Chemistry groups keep asking us for a way to run ten small reactions side by side in a fume cupboard without an oil bath. I'd like a dry block heater with magnetic stirring: ten glass tubes, all at one temperature, all stirred. Their tubes are 25 mm across and 150 mm tall with a 1.2 mm wall, caps up to 27 mm wide, filled to 15 ml, with ordinary 12 mm stir bars. All of the liquid has to sit in the heated part. They want anything from just above room temperature to 130 °C, from cold in 15 minutes at most, with the tubes within 2 °C of each other, and 500 to 1,800 rpm. They also want somewhere to drop in a 3 mm thermometer probe.

Cupboard space is tight: 270 mm wide, 240 mm deep and 160 mm high without the tubes, and under 5 kg so one person can move it. It runs on 230 V from a normal C13 cord and has to pass IEC 61010-1. People will leave it on overnight, so a control fault mustn't let it run away. Someone will knock a tube over, and a tubeful on top mustn't reach the electrics. Apart from the heated part itself, the outside should stay under 70 °C at full heat.

We'd sell about 300 a year, and I need the build cost near 450 euro, parts and labour. We're a small lab instrument maker with one fitter on assembly, and I won't spend more than 5,000 euro on tooling for the whole product.

The designer's answer:

## What ten tubes ask for

- **Depth.** A 22.6 mm bore has 401 mm² of area. 15 ml stands 37 mm high, plus about 4 mm for the round end and 1.2 mm of glass: 42 mm. I make the block's bores 48 mm deep.
- **Heat.** Liquid lags the block, so I rate the block at 150 °C. It weighs about 0.9 kg. 0.9 × 900 J/kgK × 125 K = 101 kJ, which 300 W supplies in 5.6 minutes before losses. The current is 300 / 230 = 1.3 A.
- **Fault.** A relay that fails closed leaves 300 W on. Something outside the controller must stop it.
- **Spill.** 15 ml lands on the hot top, and some may get under the cover.

## Where the tubes and the console go

| Choice | Options | Result |
|---|---|---|
| Tube pattern | One row | With 27 mm caps touching, 9 × 27 + 25.5 = 268.5 mm of bores alone; no room for walls and lagging in 270 |
| | Ring | A 120 mm block, 25 mm of lagging and cover, and a 104 mm console: 249 mm, over 240 |
| | **Two rows of five** | Block 206 × 57 mm |
| Console | Upright, under the deck | An 81 mm panel lifts the deck from 68 to 93 mm: 165 mm high, over 160 |
| | **Sloping, in front** | 140 mm high |
| Stirring | Ten motors | At 15 euro each, a third of the build cost |
| | Ten sets of coils | Windings and drivers ten times over, close under a hot block |
| | **One motor, one belt** | Ten plain spindles |
| Heaters | Plate underneath | 3 mm thick, it moves the magnets away from the bars |
| | Cartridge between the rows | Only 2.5 mm of metal there |
| | **Strip on each long side** | Every bore is next to a strip |
| Block metal | Copper | 0.33 litre weighs 3.0 kg, taking the whole to 6.4 kg |
| | **Aluminium** | 4.3 kg in all |

The rows are 28 mm apart, 1 mm more than a cap. Along the rows the pitch is 40 mm, which leaves 14.5 mm webs for most heater screws, the post screws and the probes.

## Getting the field through the floor

Each spindle carries two 8 × 5 mm magnets, one pole of each kind upward, 10 mm apart to suit a 12 mm bar. The bore floor is 1 mm thick and the magnets run 0.7 mm below it, so 1.7 mm separates them from the glass. They sit close under a 150 °C block, so they are samarium-cobalt, rated for 300 °C.

A 2 mm round belt weaves round all ten pulleys and the motor's. A round belt drives from either side, so three stirrers simply turn the other way. The smallest wrap is 57°. The path is 683.6 mm and the belt 640 mm, a stretch of 6.8%; I estimate a pull of about 10 N on the motor shaft and 12 N on the spindles with the most wrap. Slots in the motor bracket give ±4 mm of adjustment.

I estimate 15 N mm for the whole drive. If half of the motor's 8 W reaches its shaft, it gives 4 / 209 rad/s = 19 N mm at 2,000 rpm, the drive's rated speed. To keep drag low, the twenty bearings have shields that don't rub.

## Keeping heat in the block

The block stands on four stainless posts with 1 mm walls. At 100 K difference the walls pass 4 × 16 × 18.9e-6 × 100 / 0.016 = 7.6 W. Two posts slide in slots, because the block grows about 0.3 mm between them and the other two. Silicone sponge, 5 mm thick, lines the cover. A 5 mm slot separates the cover's long walls from the deck, and a fan blows on the underside of the bearing plate.

A Pt100 in the block feeds the controller. A one-shot thermal fuse, also in the block, breaks the live lead at 172 °C. It needs no reset logic and stays open after a fault.

## Keeping a spill out

The cover squeezes a 6 mm seal to 4.5 mm on a ledge round the block, so a spill stays on top. Below, the bearing plate closes the deck's opening from underneath, with its island 1.5 mm proud and a foam seal squeezed from 6 to 4 mm. Leads pass down through standpipes that rise 18 mm. One clear film covers keys, lamps and display; the potentiometers beside them have sealed shafts, and a gasket between each one and the panel.

The bearings' shields aren't liquid-tight, and they stand only 1 mm above the island. If a whole tubeful stayed there, it would be 15,000 mm³ / 7,200 mm² = 2.1 mm deep and run in. So a 3.5 mm rim stands round each upper bearing, under a skirt on its magnet carrier. The skirt clears the rim all round and adds no drag.

Soft silicone sealant closes the posts' feet, where it gives as the block grows. It plugs the standpipes round their leads too; it doesn't bond to PTFE, but their tops stand 16 mm above such a pool.

## Pieces and how they are made

At 300 a year and 5,000 euro of tooling, moulds and pressure dies are out. A sand pattern, cutting rules and plain fixtures remain.

| Piece | Material | Process | What it asks |
|---|---|---|---|
| Top case | aluminium A356 | sand cast, milled, powder coated | 4 mm walls, 1.5° draft, faced pads |
| Base, cover | steel DC01, 1.2 mm | laser, fold, weld, powder coat | one bend radius each, corner reliefs, masked earth points |
| Block | aluminium 6061-T6 | milled, drilled, coated | light cuts on 1 mm floors |
| Bearing plate | aluminium 6061-T6 | milled, anodised | bearing seats straight through, 1 mm rims left round the upper ones |
| Magnet carriers, pulleys | aluminium 6061-T6 | turned | bore and rim in one chucking; the carriers' skirts grooved from below |
| Posts | stainless 303 | turned | drilled from both ends |
| Lead guides | PTFE | turned | plain steps |
| Motor bracket | aluminium 5052-H32 | laser | flat |
| Lagging, block seal | silicone sponge | rule die | plain outlines |
| Deck seal | foam | rule die | plain outline |
| Fascia, overlay | polyester film | laser, overlay printed | marks engraved in the fascia, lettering on the overlay's back |
| Display filter | acrylic | laser | flat |
| Two boards | FR4 | etched, soldered | a slot between mains and control at the relay |

Bought: heaters, sensor, thermal fuse, motor, fan, bearings, dowel-pin spindles, magnets, belt, C14 inlet, fuse holder, sealed potentiometers and their gaskets, knobs, printed labels, angled C13 cord, silicone sealant, feet and fasteners.

## One fitter, two halves

1. Base: feet, fan, inlet, fuse holder, rating label, power board.
2. Top case: control board with the potentiometers' gaskets on, filter, fascia, overlay, knobs.
3. Bearings into the plate, plate under the deck, then spindles, carriers and pulleys.
4. Posts, with a bead of sealant round each foot; probes and their set screws into the block, then heaters; block onto the posts before the sealant cures.
5. Bracket with motor, then the belt.
6. Top upside down beside the base: sealant into the standpipes' lower ends, plug the leads, close, four screws.
7. Block seal, then the lined cover with its warning label.

## Check against the brief

- **Ten 25 mm tubes:** met; 25.5 mm bores.
- **27 mm caps:** met for upright tubes, 1 mm apart. Tubes that lean within their play can touch caps.
- **15 ml in the heated depth:** met, 42 of 48 mm.
- **Thermometer:** met; 4 mm well, 35 mm deep.
- **130 °C in 15 minutes:** to be tested. Before losses, the empty block takes 5.6 minutes to 150 °C, and 150 g of watery liquid adds 150 × 4.2 × 105 K = 66 kJ, or 3.7 minutes.
- **Low end of the range:** to be tested; the block only cools passively.
- **Within 2 °C:** to be tested; I estimate about 1 K.
- **500 to 1,800 rpm:** to be tested under load; pulleys are 1:1 and the motor reaches 2,600 rpm.
- **Size:** met for the heater itself, 244.4 × 214 × 140 mm over the cover's screw heads, within 270 × 240 × 160 mm. That leaves 26 mm of depth for the cord's plug, which stands out beyond the front; a straight one may need more. So an angled C13 cord must go in the box, one that leaves to the left, clears the fuse holder's cap and stands out no more than those 26 mm. It isn't in the model yet; I have to choose a type and check its fit there.
- **Mass:** met by estimate, 4.3 kg of the 5 kg allowed.
- **C13 cord:** met; the C14 inlet is rated 10 A, and the heater draws 320 / 230 = 1.4 A.
- **IEC 61010-1:** to be tested. Base, top case, block and cover each have an earth lead. There is no mains switch; the plug disconnects it. The controls' lettering is printed on the overlay's back, and a rating label beside the fuse holder gives 230 V, 50 Hz, 320 W and the fuse's type.
- **Control fault:** to be tested. The fuse is only sure to hold up to 157 °C, so overshoot must stay under 7 K. Replacing it means taking off the rear heater and the block, and renewing the sealant in the standpipes.
- **Spill:** to be tested with a tubeful on top. The rims round the upper bearings stand 3.5 mm above the island, where a whole tubeful would be 2.1 mm deep. The knob shafts, the posts' feet and the standpipes are sealed.
- **Case under 70 °C:** not shown, and likely missed beside the heaters. With a strip at 150 °C, 3.3 mm of air at 0.033 W/mK, 5 mm of sponge at about 0.07 W/mK and about 10 W/m²K outside, the cover reaches 25 + 125 × 0.10 / 0.27 = 71 °C; a sheath at 190 °C makes it hotter. It needs thicker lagging in a wider cover, then a test. The block's top is exposed and hot, so a label on the cover's front warns of it. The floor outlets lie about 10 mm from the fan opening, so some warm air will return; a baffle under the floor must part them.
- **450 euro and 5,000 euro tooling:** not costed; parts, the fitter's hours and tooling must be priced before release. The single motor serves the first; the sand casting and the folded steel serve the second.

The heater sheaths reach about 190 °C, so this isn't for explosive vapour; the warning label says so, and the manual must say so too.

design.py (build123d, millimetres) builds the pieces and their assembly, and ends with product, the parts list, where each made piece names the folder of its shop programs. Its other words: bodies: what moves as one, the first standing still; joins: how the copies of a body hold; joints: a tree, each at 0 in the pose drawn; after: joints that move first; holds_by: the pair that keeps a setting, or hand, or load; loose: taken away before the rest moves; couples: gears, screws, belts and cables; order: each copy with the way it comes from, and how far; show: about six seconds of the product at work; along: threaded on before the wire is fixed; in_place: wound, tied or threaded where it sits; yearly: how many are made in a year; spec: the ratings, loads, sizes and flows of such a product; harnesses: wires and cables with their ends, holds and runs, cut to length. Part 1 of 2:

FILE: design.py
"""Ten-position stirring dry block heater. The block's centre is on the z axis; the console faces +y."""
from math import asin, atan2, copysign, cos, dist, radians, sin, tan

from build123d import *


UP, DOWN = (Align.CENTER, Align.CENTER, Align.MIN), (Align.CENTER, Align.CENTER, Align.MAX)
SIDES = (-1, 1)
CLEAR, WASHER_T = {3: 3.4, 4: 4.5}, {3: 0.5, 4: 0.8}  # clearance holes and washers, by thread
TAG_T, TAG_L, TAG_BARREL = 0.8, 11, 3.2  # ring terminals
EARTH_STACK = WASHER_T[4] + TAG_T

# Base: a folded steel tray
SHEET_T, SEAM = 1.2, 0.2  # the seams of base and cover are welded and dressed; the weld is not drawn
BASE_W, BASE_REAR, BASE_FRONT, BASE_R = 225, -47, 141, 1.5
BASE_BEND, WRAP, RELIEF = BASE_R + SHEET_T, 8, 0.6  # the end walls wrap round the corners
Z_BASE, Z_RIM = 8, 52
Z_FLOOR = Z_BASE + SHEET_T
LEDGE_FRONT, LEDGE_ROOT = 157, BASE_W - 2 * (BASE_BEND + SHEET_T)  # the base's ledge closes the console's overhang
REAR_SCREWS, NOSE_SCREWS = [(s * 70, -37.5) for s in SIDES], [(s * 106, 151) for s in SIDES]
LUG_W, LUG_L, ACCESS_D = 20, 16, 8.5  # tabs for the rear screws, reached through the floor
VENT_W, VENT_PITCH = 2.5, 5
FLOOR_VENTS, LEDGE_VENTS = ((-32, 70), 13, 40), ((0, 149.5), 39, 8)  # the fan's outlets: middle, count, length
FEET, FOOT_D, FOOT_SEAT = [(s * 96, y) for s in SIDES for y in (-31, 102)], 23, 2.8
CLINCH_D, PILLAR_D, STUD_D = 5.4, 4.2, 4  # shanks of the self-clinching nuts, pillars and stud
BASE_EARTH, BASE_TAB = (-80, 72), Plane((96, 10, Z_FLOOR), x_dir=(0, 1, 0), z_dir=(0, 0, 1))

# Top case: a casting
WALL, DRAFT, INNER_R = 4, 1.5, 3
BOSS_D, BOSS_R = 10, 2
TOP_W, TOP_REAR, TOP_FRONT, TOP_R = 236, -52, 162, 4
TOP_MID = (TOP_REAR + TOP_FRONT) / 2
REBATE, SHOULDER = (BASE_W + 1, LEDGE_FRONT - BASE_REAR + 1, BASE_BEND + 0.5), 2.5  # the base's rim lies in the rebate, on its shoulder
Z_BAND, Z_DECK = 48, 68
HUMP_Y, HUMP_ANGLE = 58, 58  # foot and slope of the console's back
PANEL_Y, PANEL_Z, PANEL_ANGLE = 158.5, 70.5, 19  # the fascia's lower edge, and its slope
PANEL = Plane((0, PANEL_Y, PANEL_Z), x_dir=(-1, 0, 0), z_dir=(0, sin(radians(PANEL_ANGLE)), cos(radians(PANEL_ANGLE))))
Z_PAD = 60  # faced pads under the deck
DECK_EARTH, COVER_EARTH, BLOCK_EARTH = (102, 35), (-102, 35), (98, -17)

# Front of the base: x runs to the user's right, y up the wall
FRONT = Plane((0, BASE_FRONT, 0), x_dir=(-1, 0, 0), z_dir=(0, 1, 0))
INLET_AT, INLET_CUT, INLET_PITCH = (80, 28), (27.5, 20, 2), 40  # IEC 60320 C14, screw flange
INLET_FLANGE = (48, 22)
INLET_SCREWS = [(INLET_AT[0] + s * INLET_PITCH / 2, INLET_AT[1]) for s in SIDES]
INLET_PINS = [(-7, -2), (7, -2), (0, 2)]  # live, neutral, earth
FUSE_AT, FUSE_D, FUSE_FLAT, FUSE_PLAY, FUSE_TAB = (41, INLET_AT[1]), 12, 5.5, 0.1, 3.5  # holder for a 5 x 20 fuse; a flat keeps it from turning

# Cover
COVER_L, COVER_W, COVER_T, COVER_R = 240, 82, SHEET_T, 1
Z_TOP, Z_SLOT = 140, 73
COVER_WINDOW = (209, 58)
COVER_SCREW_Y, COVER_SCREW_Z, COVER_PLAY = 25, 57, 0.4
SEAT_X, SEAT_W, SEAT_H = COVER_L / 2 - COVER_T - COVER_PLAY, 72, 15  # faced seats for the cover's ends
LAGGING_T = 5  # foil-faced, closed-cell sponge: it neither sheds nor wicks
COVER_TAB, TAB_RISE = Plane((COVER_T - COVER_L / 2, 25, 80), x_dir=(0, -1, 0), z_dir=(1, 0, 0)), 3
LABEL, LABEL_T = (60, 24, 2), 0.2  # length, width, corner radius
WARNING_LABEL, RATING_LABEL = [Plane(p, x_dir=(-1, 0, 0), z_dir=(0, 1, 0)) for p in ((0, COVER_W / 2, 118), (5, BASE_FRONT, INLET_AT[1]))]

# Block
BLOCK_L, BLOCK_W, BLOCK_H, Z_BLOCK = 206, 57, 49, 88
PITCH_X, PITCH_Y, COLUMNS = 40, 28, 5
STATIONS = [((i - COLUMNS // 2) * PITCH_X, s * PITCH_Y / 2) for s in SIDES for i in range(COLUMNS)]
BORE_D, BORE_DEPTH, LEAD_IN = 25.5, 48, 0.5  # for 24 and 25 x 150 reaction tubes
WELL_AT, WELL_D, WELL_DEPTH = (-98, PITCH_Y / 2), 4, 35  # thermometer well
SEAL_T, SEAL_SQUEEZE = 6, 1.5  # the cover presses a seal on the block's eaves, so a spill stays on top
EAVES, EAVES_T = (216, 65, 3), 3  # length, width, corner radius
EAVES_H = Z_TOP - COVER_T - SEAL_T + SEAL_SQUEEZE - Z_BLOCK
SIDE_LAGGING, END_LAGGING = [(length, BLOCK_H, 1) for length in (COVER_L - 2 * COVER_T - 2, COVER_W - 2 * (COVER_T + LAGGING_T) - 1)]
HEATER_L, HEATER_W, HEATER_T, HEATER_Z = 205, 38, 3, 22
HEATER_SCREWS = [s * x for x in (PITCH_X / 2, 1.5 * PITCH_X, 96) for s in SIDES]
MAINS, HEATER_WATTS = 230, 150  # two strips give the rated 300 W
SENSOR_AT, CUTOUT_AT = PROBES = [(s * PITCH_X / 2, -PITCH_Y / 2) for s in SIDES]  # their leads drop outside the belt's loop
PROBE_D, PROBE_L, PROBE_PLAY, PROBE_DEPTH = 6, 30, 0.1, 31.5
GRUB_Z, GRUB_L = 10, 8  # the probes' set screws, from the back
BLIND = {3: (7.5, 9.5), 4: (9, 11.5)}  # depths of thread and drill in blind holes

# Bearing plate: its island stands proud of the deck, and its flange presses a seal against the deck's underside
PLATE, ISLAND, PLATE_T, Z_PLATE = (214, 62, 14), (176, 50, 4), 13.5, 56
Z_ISLAND = Z_PLATE + PLATE_T
DECK_WINDOW, DECK_SEAL = [(ISLAND[0] + 2 * w, ISLAND[1] + 2 * w, ISLAND[2] + w) for w in (1.5, SEAL_T)]
PLATE_SCREWS = [(s * 102, t * 14) for s in SIDES for t in SIDES]
GUIDE_D, GUIDE_BORE, GUIDE_L, GUIDE_HEAD, GUIDE_PRESS = 6.5, 3.5, 21, 8, 0.08
GUIDE_H, HEATER_GUIDE = Z_BLOCK - Z_ISLAND - 0.5, (PLATE[0] / 2, 0)

# Posts: thin stainless tubes, screwed tight to the block and sprung on the plate; those at +x slide as the block grows 0.3
POSTS, POST_D, POST_BORE = [(s * 1.5 * PITCH_X, t * 17) for s in SIDES for t in SIDES], 7, 3.2
POST_L, POST_HOLLOW, POST_SINK = Z_BLOCK - Z_ISLAND, (5, 16), (12, 5)  # diameters and depths
SPIGOT_D, SPIGOT_HOLE, POST_SLIDE = 5, 5.2, 1
WAVE_T, WAVE_ROOM, POST_WASHER_T = 0.5, 0.7, 0.8
SPIGOT_L = PLATE_T - POST_SINK[1] + WAVE_ROOM

# Stirrer drive
SHAFT_D, BEARING_D, BEARING_W, BEARING_FLANGE, RING_D, BALL_D = 4, 9, 4, (10.3, 1), 5.6, 1.2  # F684 bearings, with shields that do not rub
BEARING_SEAT = 9.02  # a slip fit for retaining compound
SPINDLE_L, FIT, FLAT, NOSE = 35, 0.02, 0.4, 0.5
Z_CARRIER, MAGNET_GAP = Z_ISLAND + BEARING_FLANGE[1], 0.7
CARRIER_D, CARRIER_T, CARRIER_H, CARRIER_HUB, CARRIER_BORE = 21, 6.5, Z_BLOCK - MAGNET_GAP - Z_CARRIER, 8, 10.5
COLLAR_D, COLLAR_H = 12, 6  # round the carrier's set screw
COLLAR_Z = CARRIER_H - CARRIER_T - COLLAR_H / 2
RIM, SKIRT = (13, 11, 3.5), (17, 15, 2.5)  # a rim round each upper bearing, under its carrier's skirt: diameters, and height above the island
SKIRT_FOOT, SKIRT_TOP, SKIRT_T = Z_ISLAND + SKIRT[2] - Z_CARRIER, COLLAR_Z - COLLAR_H / 2, 1
MAGNET_D, MAGNET_T, MAGNET_R, MAGNET_POCKET = 8, 5, 5, 8.1  # one north and one south pole face up; close poles spare the next bore's bar
PULLEY_D, PULLEY_H, PULLEY_HUB, HUB_H = 20, 11, 12, 5.5
BELT_D, BELT_R, GROOVE_W, GROOVE_Z = 2, 9, 2.4, 8
Z_PULLEY = Z_PLATE - BEARING_FLANGE[1] - PULLEY_H
Z_SPINDLE = Z_PULLEY + 0.8
MOTOR_AT, MOTOR_D, MOTOR_L, MOTOR_PCD = (-PITCH_X / 2, 68), 42, 24, 25
MOTOR_SCREWS = [(MOTOR_AT[0] + MOTOR_PCD / 2 * sin(radians(a)), MOTOR_AT[1] + MOTOR_PCD / 2 * cos(radians(a))) for a in (60, 180, 300)]
BRACKET_X, BRACKET_Y, BRACKET_BAR, BRACKET_T, BRACKET_LOBE, MOTOR_HOLE, TAKE_UP = 14, 38, (170, 20, 3), 3, 38, 14, 8
STANDOFFS, STANDOFF_L = [(x, BRACKET_Y) for x in (-62, 75)], 15
Z_BRACKET = Z_PAD - STANDOFF_L - BRACKET_T
DECK_PADS = PLATE_SCREWS + STANDOFFS + [DECK_EARTH, COVER_EARTH]
BRACKET_REACH, TIE_SPAN, TIE_HOLE = 48, 7, 3.5
TIES = {"sensor": -48, "cut-out": 58, "heaters": 90}  # cable ties along the bracket's bar
WHEELS = [*STATIONS, MOTOR_AT]
WEAVE = [(0, 1), (1, 1), (7, -1), (2, 1), (8, -1), (3, 1), (4, 1), (9, 1), (10, 1), (6, -1), (5, 1)]  # wheel, inside or outside the belt

# Fan
FAN_AT, FAN_S, FAN_T, FAN_PITCH, FAN_HOLE, FAN_BORE, FAN_HUB = (0, 2), 80, 15, 71.5, 4.3, 76, 32
GUARD_WIRE, GUARD_DROP = 1.6, 6
FAN_SCREWS = [(FAN_AT[0] + s * FAN_PITCH / 2, FAN_AT[1] + t * FAN_PITCH / 2) for s in SIDES for t in SIDES]

# Console: x runs to the user's right, y up the slope from the fascia's lower edge
FASCIA_W, FASCIA_H, FASCIA_T, ENGRAVE, LINE = 224, 81, 0.5, 0.3, 0.45
ROW = 12.5
KEYS, KNOBS = [(x, ROW) for x in (-92, -21, 56.5)], [(x, ROW) for x in (-56.5, 21, 92)]
KNOB_TURNS, KNOB_SWEEP, KNOB_H, KNOB_LIFT, KNOB_GRUB = (0, 0, -105), 300, 16.5, 1, 6.5
OVERLAY_T = 0.125  # one clear film seals the keys, lamps and window; it has no adhesive over them
KEY_RIM = 10
KEY_HOLE, KEY_SLIT, KEY_HINGE = 16, 0.5, 4  # under each key a tongue of the fascia lies over the switch
KEY_H, KEY_TRAVEL, KEY_PLAY = 13, 0.25, 0.1
TICKS, TICK_R = (-135, -81, -27, 0, 27, 81, 135), (11, 14)
LAMPS, LAMP_HOLE = [(KEYS[1][0], 26), (KEYS[2][0], 26), (KNOBS[2][0], 56)], 3.2
DISPLAY_AT, DISPLAY_WINDOW = (KNOBS[0][0], 58.5), (49, 21, 3)
FILTER, FILTER_T, FILTER_PLAY, DISPLAY_CUT = (56, 27, 4), 2, 0.2, (52, 22, 3)
POT_HOLE, POT_H, POT_WEB, NUT_RECESS, NUT_ROOM, POT_SEAT = 7.3, 10, 1.6, 15, 13, 16
GASKET_D, GASKET_T = 10, 0.5  # between potentiometer and panel, drawn squeezed

# Boards
BOARD_T, BOARD_R, BOARD_HOLE = 1.6, 3, 3.2
BOARD_DROP = KEY_H + KEY_PLAY  # from the panel's face to the control board
CONTROL_SIZE, CONTROL_MID = (200, 68), 37
CONTROL_SCREWS = [(x, y) for x in (-92, 0, 74) for y in (29, 64)]
KEY_PINS = [(s * 3.25, t * 2.25) for s in SIDES for t in SIDES]
POT_PINS, POT_LUGS = [(k * 2.5, 7.5) for k in (-1, 0, 1)], [(s * 4.8, 0) for s in SIDES]
LAMP_PINS = [(s * 1.27, 0) for s in SIDES]
DISPLAY_PINS = [((k - 2.5) * 2.54, s * 7.62) for k in range(6) for s in SIDES]
POWER_AT, POWER_SIZE, Z_POWER = (53, 95), (96, 70), 20
BARRIER_AT, BARRIER = (-10.7, -16), (2.5, 14, 1)  # a slot between the relay's mains and control pins
POWER_HOLES = [(s * 43, t * 30) for s in SIDES for t in SIDES]
POWER_SCREWS = [(POWER_AT[0] + x, POWER_AT[1] + y) for x, y in POWER_HOLES]

# Ware in the rear corner bore; what is under 70 tall is lifted with forceps
VIAL_AT, VIAL_D, VIAL_H, VIAL_WALL = STATIONS[0], 22.5, 38, 1.2  # ISO 8362 crimp neck 20
BAR_L, BAR_D = 12, 4  # the stir bar lies free in the vial, held by the magnets' field
Z_VIAL, VIAL_LIFT = Z_BLOCK + BLOCK_H - BORE_DEPTH, BORE_DEPTH + 10


def at(points, z=0):
    return [(x, y, z) for x, y in points]


def turned(profile):
    """A solid of revolution about z from (radius, z) corners."""
    with BuildPart() as part:
        with BuildSketch(Plane.XZ):
            Polygon(*profile, align=None)
        revolve(axis=Axis.Z)
    return part.part


def blind_hole(d, depth, thread=0, thread_depth=0):
    """The room of a drilled hole that runs down from z = 0, with its thread and the drill's point."""
    tapped = [(thread / 2, 0), (thread / 2, -thread_depth), (d / 2, -thread_depth)] if thread else [(d / 2, 0)]
    return turned([(0, 0), *tapped, (d / 2, -depth), (0, -depth - d / 2 / tan(radians(70)))])


def tapped_hole(m):
    return blind_hole({3: 2.5, 4: 3.3}[m], BLIND[m][1], m, BLIND[m][0])


def boss(height, d=BOSS_D):
    """A drafted cast boss on z = 0, blended into its wall."""
    foot = d / 2 + height * tan(radians(2 * DRAFT))
    with BuildPart() as part:
        with BuildSketch(Plane.XZ) as side:
            Polygon((0, -1), (foot + BOSS_R, -1), (foot + BOSS_R, 0), (foot, 0), (d / 2, height), (0, height), align=None)
            fillet(side.vertices().sort_by_distance((foot, 0))[0], BOSS_R)
        revolve(axis=Axis.Z)
    return part.part


def tub(inset):
    """The base's outside, or with an inset its room."""
    with BuildPart() as part:
        with Locations((0, (BASE_REAR + BASE_FRONT) / 2, Z_RIM)):
            Box(BASE_W - 2 * inset, BASE_FRONT - BASE_REAR - 2 * inset, Z_RIM - Z_BASE - inset, align=DOWN)
        fillet(part.edges().filter_by_position(Axis.Z, 0, Z_RIM - 1), BASE_BEND - inset)
    return part.part


def vents(middle, count, length):
    with BuildSketch() as slots:
        with Locations(middle), GridLocations(VENT_PITCH, 0, count, 1):
            SlotOverall(length, VENT_W, rotation=90)
    return slots.sketch


def floor_holes():
    with BuildSketch() as holes:
        add(vents(*FLOOR_VENTS))
        for points, d in (([FAN_AT], FAN_BORE), (FAN_SCREWS, CLEAR[3]), (FEET, CLINCH_D), (POWER_SCREWS, PILLAR_D), ([BASE_EARTH], STUD_D), (REAR_SCREWS, ACCESS_D)):
            with Locations(points):
                Circle(d / 2)
    return holes.sketch


def front_holes():
    with BuildSketch() as holes:
        with Locations(FUSE_AT):
            Circle(FUSE_D / 2 + FUSE_PLAY)
            with Locations((0, -FUSE_FLAT - FUSE_PLAY)):
                Rectangle(FUSE_D, FUSE_D, align=(Align.CENTER, Align.MAX), mode=Mode.SUBTRACT)
        with Locations(INLET_AT):
            RectangleRounded(*INLET_CUT)
        with Locations(INLET_SCREWS):
            Circle(CLEAR[3] / 2)
    return holes.sketch


def lip_holes():
    with BuildSketch() as holes:
        add(vents(*LEDGE_VENTS))
        with Locations(REAR_SCREWS + NOSE_SCREWS):
            Circle(CLEAR[4] / 2)
    return holes.sketch


# The ledge and the two tabs fold toward +y at the rim: x, y where the bend ends, width at the bend, width and length beyond it
LIPS = [(0, BASE_FRONT + BASE_R, LEDGE_ROOT, BASE_W, LEDGE_FRONT - BASE_FRONT - BASE_R),
        *[(x, BASE_REAR + BASE_BEND, LUG_W, LUG_W, LUG_L - BASE_BEND) for x, _ in REAR_SCREWS]]


def lip_outline(x, y, width, length):
    with BuildSketch() as lip:
        with Locations((x, y)):
            Rectangle(width, length, align=(Align.CENTER, Align.MIN))
        fillet(lip.vertices().group_by(Axis.Y)[-1], TOP_R)
        add(lip_holes(), mode=Mode.SUBTRACT)
    return lip.sketch


def make_base():
    with BuildPart() as base:
        add(tub(0))
        add(tub(SHEET_T), mode=Mode.SUBTRACT)
        for y, way in ((BASE_REAR, 1), (BASE_FRONT, -1)):
            with Locations([(s * BASE_W / 2, y, Z_BASE) for s in SIDES]):  # corner reliefs and seams
                Box(2 * BASE_BEND, 2 * BASE_BEND, BASE_BEND, align=UP, mode=Mode.SUBTRACT)
                with Locations((0, 0, BASE_BEND)):
                    Box(2 * BASE_BEND, 2 * WRAP, SEAM, align=UP, mode=Mode.SUBTRACT)
                with Locations((0, way * (WRAP + SEAM / 2), BASE_BEND)):
                    Box(2 * BASE_BEND, SEAM, Z_RIM, align=UP, mode=Mode.SUBTRACT)
        for x, y, root, width, length in LIPS:
            with Locations((x, y, Z_RIM - BASE_BEND)):
                Box(root, 3 * BASE_BEND, BASE_BEND, align=UP, mode=Mode.SUBTRACT)
                with Locations([(s * (root + SHEET_T) / 2, 0, -RELIEF) for s in SIDES]):
                    Box(SHEET_T, 3 * BASE_BEND, BASE_BEND + RELIEF, align=UP, mode=Mode.SUBTRACT)
            with BuildSketch(Plane.XY.offset(Z_RIM - BASE_BEND)):
                with Locations((x, y - BASE_R)):
                    Rectangle(root, SHEET_T, align=(Align.CENTER, Align.MAX))
            revolve(axis=Axis((x, y, Z_RIM - BASE_BEND), (-1, 0, 0)), revolution_arc=90)
            extrude(Pos(0, 0, Z_RIM) * lip_outline(x, y, width, length), -SHEET_T)
        extrude(Pos(0, 0, Z_BASE) * floor_holes(), SHEET_T, mode=Mode.SUBTRACT)
        extrude(FRONT * front_holes(), -SHEET_T, mode=Mode.SUBTRACT)
    return base.part


def console(inset, radius):
    """The top case's outside, or with an inset its room."""
    back, slope = tan(radians(HUMP_ANGLE)), tan(radians(PANEL_ANGLE))
    ridge = (PANEL_Z - Z_DECK + slope * PANEL_Y + back * HUMP_Y) / (back + slope)
    rear, front = TOP_REAR - 10, TOP_FRONT + 10
    with BuildPart() as part:
        with BuildSketch(Plane.XY.offset(Z_BAND)):
            with Locations((0, TOP_MID)):
                Rectangle(TOP_W - 2 * inset, TOP_FRONT - TOP_REAR - 2 * inset)
        extrude(amount=Z_TOP - Z_BAND, taper=DRAFT)
        with BuildSketch(Plane.YZ) as side:
            Polygon((rear, 0), (front, 0), (front, PANEL_Z - slope * (front - PANEL_Y)), (ridge, Z_DECK + back * (ridge - HUMP_Y)),
                    (HUMP_Y, Z_DECK), (rear, Z_DECK), align=None)
            if inset:
                offset(amount=-inset, kind=Kind.INTERSECTION)
            fillet(side.vertices().sort_by_distance((HUMP_Y, Z_DECK))[0], INNER_R + inset)
        extrude(amount=TOP_W, both=True, mode=Mode.INTERSECT)
        above = part.edges().filter_by_position(Axis.Z, Z_BAND + 1, Z_TOP)
        valley = above.filter_by(Axis.X).filter_by_position(Axis.Y, HUMP_Y - 10, HUMP_Y + 10)
        fillet(above - valley, radius)
    return part.part


def top_shell(stock=0):
    with BuildPart() as shell:
        add(console(0, TOP_R))
        with BuildSketch(Plane.XY.offset(Z_BAND)):  # seats for the cover's ends
            Rectangle(2 * (SEAT_X + stock), SEAT_W)
        extrude(amount=SEAT_H, taper=DRAFT if stock else 0)
    return shell.part


def top_room(stock=0):
    """What the core leaves hollow."""
    under = Z_DECK - WALL
    with BuildPart() as room:
        add(console(WALL, INNER_R))
        with BuildSketch(Plane.XY.offset(Z_RIM - stock)):  # lugs that land on the base
            for x, y in REAR_SCREWS:
                with Locations((x, y - BOSS_D)):
                    SlotCenterToCenter(2 * BOSS_D, BOSS_D, rotation=90)
            for x, y in NOSE_SCREWS:
                with Locations((x + copysign(BOSS_D / 2, x), y + BOSS_D / 2)):
                    RectangleRounded(2 * BOSS_D, 2 * BOSS_D, BOSS_D / 2)
        extrude(amount=30, taper=-DRAFT, mode=Mode.SUBTRACT)
        fillet(room.edges(Select.NEW).filter_by_position(Axis.Z, Z_RIM + 1, Z_TOP), BOSS_R)
        with Locations([Location(p, (180, 0, 0)) for p in at(DECK_PADS, under)]):
            add(boss(under - Z_PAD + stock), mode=Mode.SUBTRACT)
        with Locations([(s * (TOP_W / 2 - WALL + 2), t * COVER_SCREW_Y, Z_RIM + 1) for s in SIDES for t in SIDES]):  # more wall for the cover's screws
            Cone(BOSS_D / 2, BOSS_D / 2 + 1, 15, align=UP, mode=Mode.SUBTRACT)
        fillet(room.edges(Select.NEW), BOSS_R)
        for x, y in CONTROL_SCREWS:  # bosses drawn along the pull, faced square to the panel
            with BuildPart(mode=Mode.SUBTRACT):
                with Locations(PANEL.from_local_coords((x, y, 3 - BOARD_DROP))):
                    Cone(BOSS_D / 2 - 1, BOSS_D / 2 + 0.5, 24)
                split(bisect_by=PANEL.offset(-BOARD_DROP - stock))
            fillet(room.edges(Select.NEW), BOSS_R)
        with BuildSketch(Plane.XY.offset(under)):
            RectangleRounded(*DECK_WINDOW)
        extrude(amount=WALL, taper=2 * DRAFT)
        with BuildPart(mode=Mode.SUBTRACT) as bead:  # round the rim, for the rebate's shoulder
            with Locations((0, TOP_MID, Z_BAND)):
                Box(TOP_W, TOP_FRONT - TOP_REAR, Z_RIM - Z_BAND + 1 + WALL, align=UP)
            with BuildSketch(Plane.XY.offset(Z_BAND)):
                with Locations((0, TOP_MID)):
                    RectangleRounded(REBATE[0] - 2 * SHOULDER, REBATE[1] - 2 * SHOULDER, INNER_R)
            extrude(amount=Z_DECK - Z_BAND, mode=Mode.SUBTRACT)
            chamfer(bead.faces().sort_by(Axis.Z)[-1].inner_wires()[0].edges(), WALL)
    return room.part


def make_top_case():
    with BuildPart() as top:
        add(top_shell())
        add(top_room(), mode=Mode.SUBTRACT)
        with BuildSketch(Plane.XY.offset(Z_BAND)):
            with Locations((0, TOP_MID)):
                RectangleRounded(*REBATE)
        extrude(amount=Z_RIM - Z_BAND, mode=Mode.SUBTRACT)
        with Locations(at(REAR_SCREWS + NOSE_SCREWS, Z_RIM)):
            add(tapped_hole(4), rotation=(180, 0, 0), mode=Mode.SUBTRACT)
        with Locations(at(DECK_PADS, Z_PAD)):
            Cylinder(2, Z_DECK - Z_PAD, align=UP, mode=Mode.SUBTRACT)
        with Locations((*HEATER_GUIDE, Z_DECK)):
            Cylinder(GUIDE_D / 2, Z_DECK - Z_PAD, align=DOWN, mode=Mode.SUBTRACT)
        with Locations([(s * SEAT_X, t * COVER_SCREW_Y, COVER_SCREW_Z) for s in SIDES for t in SIDES]):
            Cylinder(2, 20, rotation=(0, 90, 0), mode=Mode.SUBTRACT)
        web_top = POT_H + GASKET_T + POT_WEB - BOARD_DROP
        for points, d, depth in ((KEYS, KEY_HOLE, WALL + 0.5), (LAMPS, LAMP_HOLE, WALL), (KNOBS, POT_HOLE, WALL), (KNOBS, NUT_RECESS, -web_top)):
            with BuildSketch(PANEL):
                with Locations(points):
                    Circle(d / 2)
            extrude(amount=-depth, mode=Mode.SUBTRACT)
        for size, depth in ((DISPLAY_CUT, WALL), (FILTER, FILTER_T)):
            with BuildSketch(PANEL):
                with Locations(DISPLAY_AT):
                    RectangleRounded(*size)
            extrude(amount=-depth, mode=Mode.SUBTRACT)
        with BuildSketch(PANEL.offset(POT_H + GASKET_T - BOARD_DROP)):
            with Locations(KNOBS):
                Circle(POT_SEAT / 2)
        extrude(amount=-POT_H - GASKET_T, mode=Mode.SUBTRACT)
        with Locations([PANEL.location * Location(p, (180, 0, 0)) for p in at(CONTROL_SCREWS, -BOARD_DROP)]):
            add(tapped_hole(3), mode=Mode.SUBTRACT)
    return top.part


def make_cover():
    """One blank with four walls folded down; its top face lies on z = 0."""
    bend = COVER_R + COVER_T

    def wall(plane, half, drop, width):
        with BuildPart() as flange:
            with BuildSketch(plane) as section:
                Polygon((half - bend - 1, 0), (half - bend - 1, -COVER_T), (half - COVER_T, -COVER_T), (half - COVER_T, -drop), (half, -drop), (half, 0), align=None)
                fillet(section.vertices().sort_by_distance((half, 0))[0], bend)
                fillet(section.vertices().sort_by_distance((half - COVER_T, -COVER_T))[0], COVER_R)
            extrude(amount=width / 2 - bend, both=True)
        return flange.part

    with BuildPart() as cover:
        Box(COVER_L - 2 * bend, COVER_W - 2 * bend, COVER_T, align=DOWN)
        with PolarLocations(0, 2):
            add(wall(Plane.YZ, COVER_W / 2, Z_TOP - Z_SLOT, COVER_L))
            add(wall(Plane.XZ, COVER_L / 2, Z_TOP - Z_BAND, COVER_W))
        for s in SIDES:
            with Locations((0, s * (COVER_W - COVER_T) / 2, -bend - SEAM)):  # the long walls lap the ends
                Box(COVER_L, COVER_T, Z_TOP - Z_SLOT - bend - SEAM, align=DOWN)
            with Locations((s * (COVER_L - COVER_T) / 2, 0, -bend - SEAM)):
                Box(COVER_T, COVER_W - 2 * (COVER_T + SEAM), Z_TOP - Z_SLOT, align=DOWN)
            with Locations((s * (COVER_L - COVER_T) / 2, 0, Z_SLOT - Z_TOP - SEAM)):
                Box(COVER_T, COVER_W, Z_SLOT - Z_BAND - SEAM, align=DOWN)
        Box(*COVER_WINDOW, 2 * COVER_T, mode=Mode.SUBTRACT)
        with Locations([(0, s * COVER_SCREW_Y, COVER_SCREW_Z - Z_TOP) for s in SIDES]):
            Cylinder(CLEAR[4] / 2, COVER_L, rotation=(0, 90, 0), mode=Mode.SUBTRACT)
    return cover.part


def lagging(size):
    with BuildPart() as board:
        with BuildSketch():
            RectangleRounded(*size)
        extrude(amount=LAGGING_T)
    return board.part


def make_side_insulation():
    return lagging(SIDE_LAGGING)


def make_end_insulation():
    return lagging(END_LAGGING)


def make_block():
    with BuildPart() as block:
        Box(BLOCK_L, BLOCK_W, BLOCK_H, align=UP)
        with BuildSketch(Plane.XY.offset(EAVES_H)):
            RectangleRounded(*EAVES)
        extrude(amount=-EAVES_T)
        with Locations(at(STATIONS, BLOCK_H)):
            CounterSinkHole(BORE_D / 2, BORE_D / 2 + LEAD_IN, BORE_DEPTH, 90)
        with Locations((*WELL_AT, BLOCK_H)):
            add(blind_hole(WELL_D, WELL_DEPTH), mode=Mode.SUBTRACT)
        with Locations(PROBES):
            add(blind_hole(PROBE_D + PROBE_PLAY, PROBE_DEPTH), rotation=(180, 0, 0), mode=Mode.SUBTRACT)
        with Locations(at(PROBES, GRUB_Z)):
            Cylinder(2, BLOCK_W / 2, rotation=(90, 0, 0), align=UP, mode=Mode.SUBTRACT)
        with Locations([Location((x, s * BLOCK_W / 2, HEATER_Z), (-90 * s, 0, 0)) for s in SIDES for x in HEATER_SCREWS]):
            add(tapped_hole(3), mode=Mode.SUBTRACT)
        for points, m in (([BLOCK_EARTH], 4), (POSTS, 3)):
            with Locations(points):
                add(tapped_hole(m), rotation=(180, 0, 0), mode=Mode.SUBTRACT)
    return block.part


def make_block_seal():
    with BuildPart() as seal:
        with BuildSketch():
            RectangleRounded(*EAVES)
            Rectangle(BLOCK_L, BLOCK_W, mode=Mode.SUBTRACT)
        extrude(amount=SEAL_T)
    return seal.part


def make_deck_seal():
    with BuildPart() as seal:
        with BuildSketch():
            RectangleRounded(*DECK_SEAL)
            RectangleRounded(*ISLAND, mode=Mode.SUBTRACT)
        extrude(amount=SEAL_T)
    return seal.part


def sleeve(d, bore, length):
    with BuildPart() as part:
        Cylinder(d / 2, length, align=UP)
        Hole(bore / 2)
    return part.part


def make_post():
    """Its shoulder stands on z = 0, its spigot passes the plate; the thin wall is the thermal break."""
    with BuildPart() as post:
        Cylinder(POST_D / 2, POST_L, align=UP)
        Cylinder(SPIGOT_D / 2, SPIGOT_L, align=DOWN)
        Hole(POST_BORE / 2)
        with Locations((0, 0, POST_L)):
            add(blind_hole(*POST_HOLLOW), mode=Mode.SUBTRACT)
    return post.part


def make_bearing_plate():
    with BuildPart() as plate:
        for size, height in ((PLATE, Z_PAD - Z_PLATE), (ISLAND, PLATE_T)):
            with BuildSketch():
                RectangleRounded(*size)
            extrude(amount=height)
        with BuildSketch(Plane.XY.offset(PLATE_T)):  # rims that keep a spill from the upper bearings
            with Locations(STATIONS):
                Circle(RIM[0] / 2)
                Circle(RIM[1] / 2, mode=Mode.SUBTRACT)
        extrude(amount=RIM[2])
        with BuildSketch():
            for points, d in ((STATIONS, BEARING_SEAT), (PROBES, GUIDE_D), ([HEATER_GUIDE], GUIDE_HEAD), (POSTS[:2], SPIGOT_HOLE), (PLATE_SCREWS, CLEAR[4])):
                with Locations(points):
                    Circle(d / 2)
            with Locations(POSTS[2:]):
                SlotCenterToCenter(POST_SLIDE, SPIGOT_HOLE)
        extrude(amount=PLATE_T, mode=Mode.SUBTRACT)
        with Locations(POSTS):
            Cylinder(POST_SINK[0] / 2, POST_SINK[1], align=UP, mode=Mode.SUBTRACT)
    return plate.part


def make_lead_guide():
    """A standpipe that takes leads through the wet deck and past the belt; the shoulder sits on z = 0."""
    with BuildPart() as guide:
        Cylinder(GUIDE_HEAD / 2, GUIDE_H, align=UP)
        Cylinder((GUIDE_D + GUIDE_PRESS) / 2, GUIDE_L, align=DOWN)
        chamfer(guide.edges().sort_by(Axis.Z)[0], 0.5)
        Hole(GUIDE_BORE / 2)
    return guide.part


CARRIER_STEPS = [(RING_D, 0, NOSE), (CARRIER_HUB, NOSE, SKIRT_TOP - SKIRT_T), (SKIRT[1], SKIRT_TOP - SKIRT_T, SKIRT_FOOT), (SKIRT[0], SKIRT_FOOT, SKIRT_TOP),
                 (COLLAR_D, SKIRT_TOP, CARRIER_H - CARRIER_T), (CARRIER_D, CARRIER_H - CARRIER_T, CARRIER_H)]  # nose, hub, skirt inside and outside, collar, head: diameter, from, to


def make_magnet_carrier():
    with BuildPart() as carrier:
        add(turned([(0, 0), *[(d / 2, z) for d, *ends in CARRIER_STEPS for z in ends], (0, CARRIER_H)]))
        add(blind_hole(SHAFT_D, CARRIER_BORE), rotation=(180, 0, 0), mode=Mode.SUBTRACT)
        with Locations([(s * MAGNET_R, 0, CARRIER_H) for s in SIDES]):
            Hole(MAGNET_POCKET / 2, MAGNET_T)
        with Locations((0, 0, COLLAR_Z)):
            Cylinder(1.5, COLLAR_D, rotation=(90, 0, 0), align=UP, mode=Mode.SUBTRACT)
    return carrier.part


def make_pulley():
    with BuildPart() as pulley:
        with BuildSketch(Plane.XZ):
            Polygon((SHAFT_D / 2, 0), (PULLEY_HUB / 2, 0), (PULLEY_HUB / 2, HUB_H), (PULLEY_D / 2, HUB_H), (PULLEY_D / 2, PULLEY_H - NOSE),
                    (RING_D / 2, PULLEY_H - NOSE), (RING_D / 2, PULLEY_H), (SHAFT_D / 2, PULLEY_H), align=None)
            with Locations((BELT_R - BELT_D / 2 + GROOVE_W, GROOVE_Z)):
                SlotOverall(2 * GROOVE_W, GROOVE_W, mode=Mode.SUBTRACT)
        revolve(axis=Axis.Z)
        with Locations((0, 0, HUB_H / 2)):
            Cylinder(1.5, PULLEY_HUB, rotation=(90, 0, 0), align=UP, mode=Mode.SUBTRACT)
    return pulley.part


def bracket_outline():
    """A bar on the standoffs, which also takes the cable ties, and a lobe for the motor."""
    with BuildSketch() as outline:
        with Locations((BRACKET_X, BRACKET_Y)):
            RectangleRounded(*BRACKET_BAR)
        with Locations((MOTOR_AT[0], BRACKET_Y)):
            Rectangle(BRACKET_LOBE, BRACKET_REACH, align=(Align.CENTER, Align.MIN))
        fillet(outline.vertices().group_by(Axis.Y)[-1], BRACKET_LOBE / 3)
        fillet(outline.vertices().sort_by_distance((MOTOR_AT[0], BRACKET_Y))[:2], INNER_R)
        with Locations(STANDOFFS):
            SlotCenterToCenter(TAKE_UP, CLEAR[4], rotation=90, mode=Mode.SUBTRACT)
        ties = [(x + s * TIE_SPAN / 2, BRACKET_Y) for x in TIES.values() for s in SIDES]
        for points, d in (([MOTOR_AT], MOTOR_HOLE), (MOTOR_SCREWS, CLEAR[3]), (ties, TIE_HOLE)):
            with Locations(points):
                Circle(d / 2, mode=Mode.SUBTRACT)
    return outline.sketch


def make_motor_bracket():
    with BuildPart() as bracket:
        extrude(bracket_outline(), BRACKET_T)
    return bracket.part


def overlay_outline():
    with BuildSketch() as outline:
        Rectangle(FASCIA_W, FASCIA_H, align=(Align.CENTER, Align.MIN))
        with Locations(KNOBS):
            Circle(NUT_ROOM / 2, mode=Mode.SUBTRACT)
    return outline.sketch


def fascia_outline():
    with BuildSketch() as outline:
        add(overlay_outline())
        with Locations(DISPLAY_AT):
            RectangleRounded(*DISPLAY_WINDOW, mode=Mode.SUBTRACT)
        with Locations(LAMPS):
            Circle(LAMP_HOLE / 2, mode=Mode.SUBTRACT)
        with Locations(KEYS):
            Circle(KEY_HOLE / 2, mode=Mode.SUBTRACT)
            Circle(KEY_HOLE / 2 - KEY_SLIT)
            Rectangle(KEY_HINGE, KEY_HOLE / 2 + KEY_SLIT, align=(Align.CENTER, Align.MIN))
    return outline.sketch


def make_fascia():
    with BuildPart() as fascia:
        extrude(fascia_outline(), FASCIA_T)
        with BuildSketch(Plane.XY.offset(FASCIA_T)):
            with Locations(KNOBS[1:]):
                with Locations([Rot(0, 0, a) * Pos(0, sum(TICK_R) / 2) for a in TICKS]):
                    Rectangle(LINE, TICK_R[1] - TICK_R[0])
            with Locations(KEYS):
                Circle((KEY_RIM + LINE) / 2)
                Circle((KEY_RIM - LINE) / 2, mode=Mode.SUBTRACT)
        extrude(amount=-ENGRAVE, mode=Mode.SUBTRACT)
    return fascia.part


def make_overlay():
    with BuildPart() as overlay:
        extrude(overlay_outline(), OVERLAY_T)
    return overlay.part


def make_display_filter():
    with BuildPart() as pane:
        with BuildSketch():
            RectangleRounded(*FILTER)
            offset(amount=-FILTER_PLAY)
        extrude(amount=FILTER_T)
    return pane.part


def make_control_board():
    with BuildPart() as board:
        with BuildSketch():
            with Locations((0, CONTROL_MID)):
                RectangleRounded(*CONTROL_SIZE, BOARD_R)
            with Locations(CONTROL_SCREWS):
                Circle(BOARD_HOLE / 2, mode=Mode.SUBTRACT)
            for parts, leads, d in ((KEYS, KEY_PINS, 1.1), (KNOBS, POT_PINS, 1), (KNOBS, POT_LUGS, 1.8), (LAMPS, LAMP_PINS, 0.9), ([DISPLAY_AT], DISPLAY_PINS, 1)):
                with Locations(parts), Locations(leads):
                    Circle(d / 2, mode=Mode.SUBTRACT)
        extrude(amount=BOARD_T)
    return board.part


def make_power_board():
    with BuildPart() as board:
        with BuildSketch():
            RectangleRounded(*POWER_SIZE, BOARD_R)
            with Locations(POWER_HOLES):
                Circle(BOARD_HOLE / 2, mode=Mode.SUBTRACT)
            with Locations(BARRIER_AT):
                RectangleRounded(*BARRIER, mode=Mode.SUBTRACT)
        extrude(amount=BOARD_T)
    return board.part


# Bought parts

def screw(m, length, head, drive, size):
    """head: (radius, z) corners from the shank up; drive: "hex" or "cross"."""
    top = head[-1][1]
    with BuildPart() as part:
        add(turned([(0, -length), (0.4 * m, -length), (m / 2, 0.1 * m - length), *head, (0, top)]))
        with BuildSketch(Plane.XY.offset(top)):
            if drive == "hex":
                RegularPolygon(size / 2, 6, major_radius=False)
            else:
                Rectangle(size, size / 4)
                Rectangle(size / 4, size)
        extrude(amount=-0.45 * m, mode=Mode.SUBTRACT)
    return part.part


def cap_screw(m, length):
    r = {3: 2.75, 4: 3.5}[m]
    return screw(m, length, [(m / 2, 0), (r, 0), (r, 0.9 * m), (r - 0.1 * m, m)], "hex", {3: 2.5, 4: 3}[m])


def pan_screw(m, length):
    r, h = {3: (2.8, 2.4), 4: (4, 3.1)}[m]
    return screw(m, length, [(m / 2, 0), (r, 0), (r, 0.45 * h), (0.6 * r, h)], "cross", m)


def button_screw(m, length):
    return screw(m, length, [(r * m, z * m) for r, z in ((0.5, 0), (0.95, 0), (0.95, 0.1), (0.85, 0.28), (0.65, 0.45), (0.4, 0.55))], "hex", {3: 2, 4: 2.5}[m])


def sunk_screw(m, length, head):
    return screw(m, length, [(m / 2, (m - head) / 2), (head / 2, 0)], "cross", m)


def pin(d, length):
    with BuildPart() as part:
        Cylinder(d / 2, length, align=UP)
        chamfer(part.edges().sort_by(Axis.Z)[-1], 0.4)
    return part.part


def set_screw(m, length):
    return screw(m, length, [(m / 2, 0)], "hex", m / 2)


def nut(m, flats, height):
    with BuildPart() as part:
        with BuildSketch():
            RegularPolygon(flats / 2, 6, major_radius=False)
            Circle(m / 2, mode=Mode.SUBTRACT)
        extrude(amount=height)
    return part.part


def make_lock_nut():
    """M3, with a nylon insert."""
    with BuildPart() as part:
        add(nut(3, 5.5, 2.4))
        add(sleeve(5.2, 3, 4))
    return part.part


def make_clinch_nut():
    return turned([(2, -0.9), (CLINCH_D / 2, -0.9), (CLINCH_D / 2, 0), (3.95, 0), (3.95, 2), (2, 2)])


def make_ring_terminal():
    """Its palm lies on z = 0, its barrel runs along x."""
    with BuildPart() as tag:
        add(sleeve(8, 4.3, TAG_T))
        with Locations((5, 0, 0)):
            Box(4, 2, TAG_T, align=UP)
        with BuildSketch(Plane.YZ.offset(TAG_L)):
            with Locations((0, TAG_BARREL / 2 + 0.1)):
                Circle(TAG_BARREL / 2)
        extrude(amount=-5)
    return tag.part


def make_earth_tab():
    """Its foot lies on z = 0, its blade runs along x."""
    path = [(-11, 0), (-TAB_RISE, 0), (0, TAB_RISE), (8, TAB_RISE)]
    with BuildPart() as tab:
        with BuildSketch(Plane.XZ):
            Polygon(*path, *[(x, z + 0.8) for x, z in path[::-1]], align=None)
        extrude(amount=6.3 / 2, both=True)
    return tab.part


def make_lock_washer():
    with BuildPart() as washer:
        with BuildSketch():
            Circle(4)
            Circle(2.15, mode=Mode.SUBTRACT)
            with PolarLocations(4, 10):
                Rectangle(1.8, 0.6, mode=Mode.SUBTRACT)
        extrude(amount=WASHER_T[4])
    return washer.part


def make_standoff():
    with BuildPart() as standoff:
        with BuildSketch():
            RegularPolygon(3.5, 6, major_radius=False)
        extrude(amount=STANDOFF_L)
        Cylinder(2, 8, align=DOWN)
        with Locations((0, 0, STANDOFF_L)):
            Hole(2, 8)
    return standoff.part


def make_foot():
    with BuildPart() as foot:
        with BuildSketch(Plane.XZ):
            with BuildLine():
                Polyline((FOOT_D / 2 - 4.5, -Z_BASE), (4.5, -Z_BASE), (4.5, -FOOT_SEAT), (2.15, -FOOT_SEAT), (2.15, 0), (FOOT_D / 2, 0), (FOOT_D / 2, -1.5), (FOOT_D / 2 - 0.5, -1.5))
                RadiusArc((FOOT_D / 2 - 0.5, -1.5), (FOOT_D / 2 - 4.5, -Z_BASE), 8)
            make_face()
        revolve(axis=Axis.Z)
    return foot.part


def make_fan_frame():
    """Inlet face on z = 0; it blows toward +z."""
    with BuildPart() as frame:
        with BuildSketch():
            RectangleRounded(FAN_S, FAN_S, 4)
            Circle(FAN_BORE / 2, mode=Mode.SUBTRACT)
            with GridLocations(FAN_PITCH, FAN_PITCH, 2, 2):
                Circle(FAN_HOLE / 2, mode=Mode.SUBTRACT)
        extrude(amount=FAN_T)
        with BuildSketch(Plane.XY.offset(FAN_T)):
            Circle(FAN_HUB / 2)
            Rectangle(FAN_S - 2, 4)
            Rectangle(4, FAN_S - 2)
        extrude(amount=-2)
        with Locations((0, 0, FAN_T)):
            Cylinder(1.5, FAN_T - 4, align=DOWN)
    return frame.part


def make_fan_rotor():
    middle = (FAN_T - 2) / 2
    with BuildPart() as rotor:
        with Locations((0, 0, middle)):
            with PolarLocations(FAN_BORE / 3, 7):
                Box(FAN_BORE / 3 - 3.5, 17, 1, rotation=(35, 0, 0))
            Cylinder(FAN_HUB / 2 + 1, 2 * middle - 1)
        with Locations((0, 0, FAN_T)):
            Hole(1.53, FAN_T - 3.9)
    return rotor.part


def make_fan_guard():
    """Wire rings on four cranked legs, whose eyes lie under z = 0."""
    r, reach = GUARD_WIRE / 2, FAN_PITCH / 2 ** 0.5
    with BuildPart() as leg:
        with BuildLine(Plane.XZ):
            FilletPolyline((7, r - GUARD_DROP + 1.3), (reach - 10, r - GUARD_DROP + 1.3), (reach - 6, -r), (reach - 2.7, -r), radius=2)
        with BuildSketch(Plane.YZ.offset(7)):
            with Locations((0, r - GUARD_DROP + 1.3)):
                Circle(r - 0.05)
        sweep()
        with Locations((reach, 0, -GUARD_WIRE)):
            add(sleeve(FAN_HOLE + 2 * GUARD_WIRE, FAN_HOLE, GUARD_WIRE))
    with BuildPart() as guard:
        with PolarLocations(0, 4, 45):
            add(leg.part)
        with Locations((0, 0, r - GUARD_DROP)):
            for ring in range(8, FAN_BORE // 2 + 1, 6):
                Torus(ring, r)
    return guard.part


def make_inlet():
    """IEC 60320 C14: the flange's back lies on z = 0, the earth pin is the upper one."""
    length, height = INLET_FLANGE
    with BuildPart() as inlet:
        with BuildSketch() as flange:
            Polygon((-length / 2 - 7, 0), (-12, -height / 2), (12, -height / 2), (length / 2 + 7, 0), (12, height / 2), (-12, height / 2), align=None)
            fillet(flange.vertices(), 6.5)
        extrude(amount=2.5)
        with BuildSketch():
            RectangleRounded(28.5, 20.5, 3)
        extrude(amount=4.5)
        with BuildSketch():
            RectangleRounded(INLET_CUT[0] - 0.4, INLET_CUT[1] - 0.4, INLET_CUT[2] + 0.3)
        extrude(amount=-16)
        with BuildSketch(Plane.XY.offset(4.5)):
            Polygon((-12.3, -8.3), (12.3, -8.3), (12.3, 3.3), (7.3, 8.3), (-7.3, 8.3), (-12.3, 3.3), align=None)
        extrude(amount=-17, mode=Mode.SUBTRACT)
        for (x, y), length in zip(INLET_PINS, (13, 13, 16)):
            with Locations((x, y, -13)):
                Box(2, 4, length, align=UP)
            with Locations((x, y, -16)):
                Box(0.8, 4.8, 8, align=DOWN)
        with Locations([(s * INLET_PITCH / 2, 0, 2.5) for s in SIDES]):
            CounterSinkHole(CLEAR[3] / 2, 2.75, counter_sink_angle=90)
    return inlet.part


def make_fuse_holder():
    with BuildPart() as holder:
        add(turned([(0, -24), (5, -24), (5, -10), (FUSE_D / 2, -10), (FUSE_D / 2, 0), (7.3, 0), (7.3, 5), (6.8, 5.5), (5.6, 5.5), (5.6, 4.5), (5.2, 4.5), (5.2, 7), (4.2, 7), (4.2, 6.6), (0, 6.6)]))
        with Locations((0, -FUSE_FLAT - 1, 0)):
            Box(FUSE_D, 2, 10, align=DOWN, mode=Mode.SUBTRACT)
        with Locations((0, 0, 7)):
            Box(8, 1.2, 3.5, rotation=(0, 0, -40), mode=Mode.SUBTRACT)
        with Locations([(s * FUSE_TAB, 0, -24) for s in SIDES]):
            Box(0.5, 4.8, 7, align=DOWN)
    return holder.part


def make_heater():
    """Its working face lies on z = 0; the leads leave its +x end."""
    with BuildPart() as heater:
        Box(HEATER_L, HEATER_W, HEATER_T, align=UP)
        with Locations([(x, 0) for x in HEATER_SCREWS]):
            Hole(CLEAR[3] / 2)
    return heater.part


def race(play):
    """(radius, z) corners between a bearing's rings; the row of balls is a ridge."""
    r, top, half = RING_D / 2 + play, BEARING_FLANGE[1], BALL_D / 2 + play
    middle = top - BEARING_W / 2
    return [(r, top), (r, middle + half), (r + BALL_D / 2, middle + half), (r + BALL_D / 2, middle - half), (r, middle - half), (r, top - BEARING_W)]


def make_bearing_outer():
    """The flange's back lies on z = 0."""
    flange, t = BEARING_FLANGE
    return turned([(BEARING_D / 2, t - BEARING_W), (BEARING_D / 2, 0), (flange / 2, 0), (flange / 2, t), *race(0.04)])


def make_bearing_inner():
    return turned([(SHAFT_D / 2, BEARING_FLANGE[1] - BEARING_W), (SHAFT_D / 2, BEARING_FLANGE[1]), *race(0)][::-1])


def make_motor():
    """Its mounting face lies on z = 0."""
    with BuildPart() as motor:
        Cylinder(MOTOR_D / 2, MOTOR_L, align=DOWN)
        chamfer(motor.edges().filter_by(GeomType.CIRCLE), 1)
        Hole(SHAFT_D / 2 + 0.02, MOTOR_L - 4)
        with Locations([(x - MOTOR_AT[0], y - MOTOR_AT[1]) for x, y in MOTOR_SCREWS]):
            Hole(1.5, 6)
    return motor.part


def make_motor_shaft():
    with BuildPart() as shaft:
        with Locations((0, 0, 4.1 - MOTOR_L)):
            Cylinder((SHAFT_D - FIT) / 2, MOTOR_L - 4.1 + Z_PULLEY + PULLEY_H - Z_BRACKET, align=UP)
        with Locations((0, FLAT - SHAFT_D, 1)):
            Box(SHAFT_D, SHAFT_D, MOTOR_L, align=UP, mode=Mode.SUBTRACT)
    return shaft.part

def make_belt():
    """One round belt, woven so that it wraps every pulley."""
    spans = []
    for (i, s), (j, t) in zip(WEAVE, WEAVE[1:] + WEAVE[:1]):
        a, b = WHEELS[i], WHEELS[j]
        way = atan2(b[1] - a[1], b[0] - a[0]) + asin((s - t) * BELT_R / dist(a, b))
        right = Vector(sin(way), -cos(way)) * BELT_R
        spans.append((Vector(a) + right * s, Vector(b) + right * t))
    with BuildPart() as belt:
        with BuildLine() as middle:
            for (start, end), (following, _) in zip(spans, spans[1:] + spans[:1]):
                Line(start, end)
                TangentArc(end, following, tangent=end - start)
        with BuildSketch(Plane(spans[0][0], z_dir=spans[0][1] - spans[0][0])):
            Circle(BELT_D / 2)
        sweep(path=middle.wire())
    return belt.part


def add_leads(points, d, top):
    with Locations(at(points, top)):
        Cylinder(d / 2, top + 3, align=DOWN)


def make_pot():
    with BuildPart() as pot:
        Box(10.6, 10.6, POT_H, align=UP)
        fillet(pot.edges().filter_by(Axis.Z), 1)
        with Locations((0, 6.5, 2)):
            Box(8, 3.5, 1.6)
        add_leads(POT_PINS, 0.8, 2)
        add_leads(POT_LUGS, 1, 1)
        with Locations((0, 0, POT_H)):
            Cylinder(3.5, 5, align=UP)
            Cylinder(3.05, 10, mode=Mode.SUBTRACT)
    return pot.part


def make_pot_shaft():
    with BuildPart() as shaft:
        with Locations((0, 0, POT_H - 4.9)):
            Cylinder(3, 19.9, align=UP)
        with Locations((0, -3, POT_H + 8)):
            Box(6, 3, 7, align=UP, mode=Mode.SUBTRACT)
    return shaft.part


def make_knob():
    """Skirted and ribbed; the pointer groove faces +y, the set screw -y."""
    with BuildPart() as knob:
        add(turned([(0, 0), (10.3, 0), (10.2, 3.3), (9.8, 3.9), (8.4, 4.7), (7.9, 5.5), (7.1, KNOB_H - 0.5), (6.6, KNOB_H), (0, KNOB_H)]))
        with PolarLocations(7.6, 12, 15):
            with Locations((0, 0, 5)):
                Cone(0.95, 0.75, KNOB_H - 5.7, rotation=(0, -3, 0), align=UP)
        with BuildSketch(Plane.YZ):
            Polygon((-9, KNOB_H - 1), (6.3, KNOB_H - 1), (7.2, 4.5), (9.3, 3), (9.3, 0), (11, 0), (11, KNOB_H), (-9, KNOB_H), align=None)
        extrude(amount=1.1, both=True, mode=Mode.SUBTRACT)
        Cylinder(NUT_ROOM / 2, 1.5, align=UP, mode=Mode.SUBTRACT)
        Cylinder(3.02, 12, align=UP, mode=Mode.SUBTRACT)
        with Locations((0, 0, KNOB_GRUB)):
            Cylinder(1.5, 11, rotation=(90, 0, 0), align=UP, mode=Mode.SUBTRACT)
    return knob.part


def make_key():
    with BuildPart() as key:
        Box(6, 6, 3.5, align=UP)
        with Locations((0, 0, 1)):
            Box(7.2, 5.2, 0.3)
        add_leads(KEY_PINS, 0.7, 1)
        with Locations((0, 0, 3.5)):
            Hole(1.8, 2)
    return key.part


def make_key_button():
    with BuildPart() as button:
        with Locations((0, 0, KEY_H)):
            Cylinder(1.75, KEY_H - 1.5 - KEY_TRAVEL, align=DOWN)
    return button.part


def make_lamp():
    """A 3 mm LED on its spacer, the dome just under the overlay."""
    with BuildPart() as lamp:
        Cylinder(1.5, BOARD_DROP + FASCIA_T / 2, align=UP)
        fillet(lamp.edges().sort_by(Axis.Z)[-1], 1.4)
        Cylinder(2, BOARD_DROP - WALL - 1.5, align=UP)
        add_leads(LAMP_PINS, 0.5, 1)
    return lamp.part


def make_display():
    with BuildPart() as display:
        Box(50.3, 19, 8, align=UP)
        add_leads(DISPLAY_PINS, 0.5, 1)
    return display.part


def make_label():
    """Its back lies on z = 0; the print is not drawn."""
    with BuildPart() as label:
        with BuildSketch():
            RectangleRounded(*LABEL)
        extrude(amount=LABEL_T)
    return label.part


def make_vial():
    """Headspace vial with a 20 mm crimp neck."""
    r, h, w = VIAL_D / 2, VIAL_H, VIAL_WALL
    with BuildPart() as vial:
        with BuildSketch(Plane.XZ) as section:
            Polygon((0, 0), (r, 0), (r, h - 10), (8.2, h - 6.5), (8.2, h - 3.6), (10, h - 3.6), (10, h), (6.3, h), (6.3, h - 6.5), (r - w, h - 10.5), (r - w, w), (0, w), align=None)
            fillet(section.vertices().filter_by_position(Axis.X, 1, r + 1), 0.6)
        revolve(axis=Axis.Z)
    return vial.part


def make_stir_bar():
    with BuildPart() as bar:
        Cylinder(BAR_D / 2, BAR_L, rotation=(0, 90, 0))
        fillet(bar.edges().filter_by(GeomType.CIRCLE), BAR_D / 2 - 0.1)
    return bar.part


FLIP = Rot(180, 0, 0)
ON_PANEL, ON_FRONT = PANEL.location, FRONT.location
ON_BOARD = ON_PANEL * Pos(0, 0, -BOARD_DROP)
TURNS = [Pos(x, y) * Rot(0, 0, 180 * (y > 0)) for x, y in WHEELS]  # set screws face outward
DIALS = [ON_PANEL * Pos(p) * Rot(0, 0, -a) for p, a in zip(KNOBS, KNOB_TURNS)]
BEARINGS = [Pos(x, y, Z_ISLAND) for x, y in STATIONS] + [Pos(x, y, Z_PLATE) * FLIP for x, y in STATIONS]
Z_LAGGING, Z_SPIGOT = Z_BLOCK + BLOCK_H / 2, Z_ISLAND - SPIGOT_L
STRIPS = [Pos(0, s * BLOCK_W / 2, Z_BLOCK + HEATER_Z) * Rot(-90 * s, 0, 0) for s in SIDES]
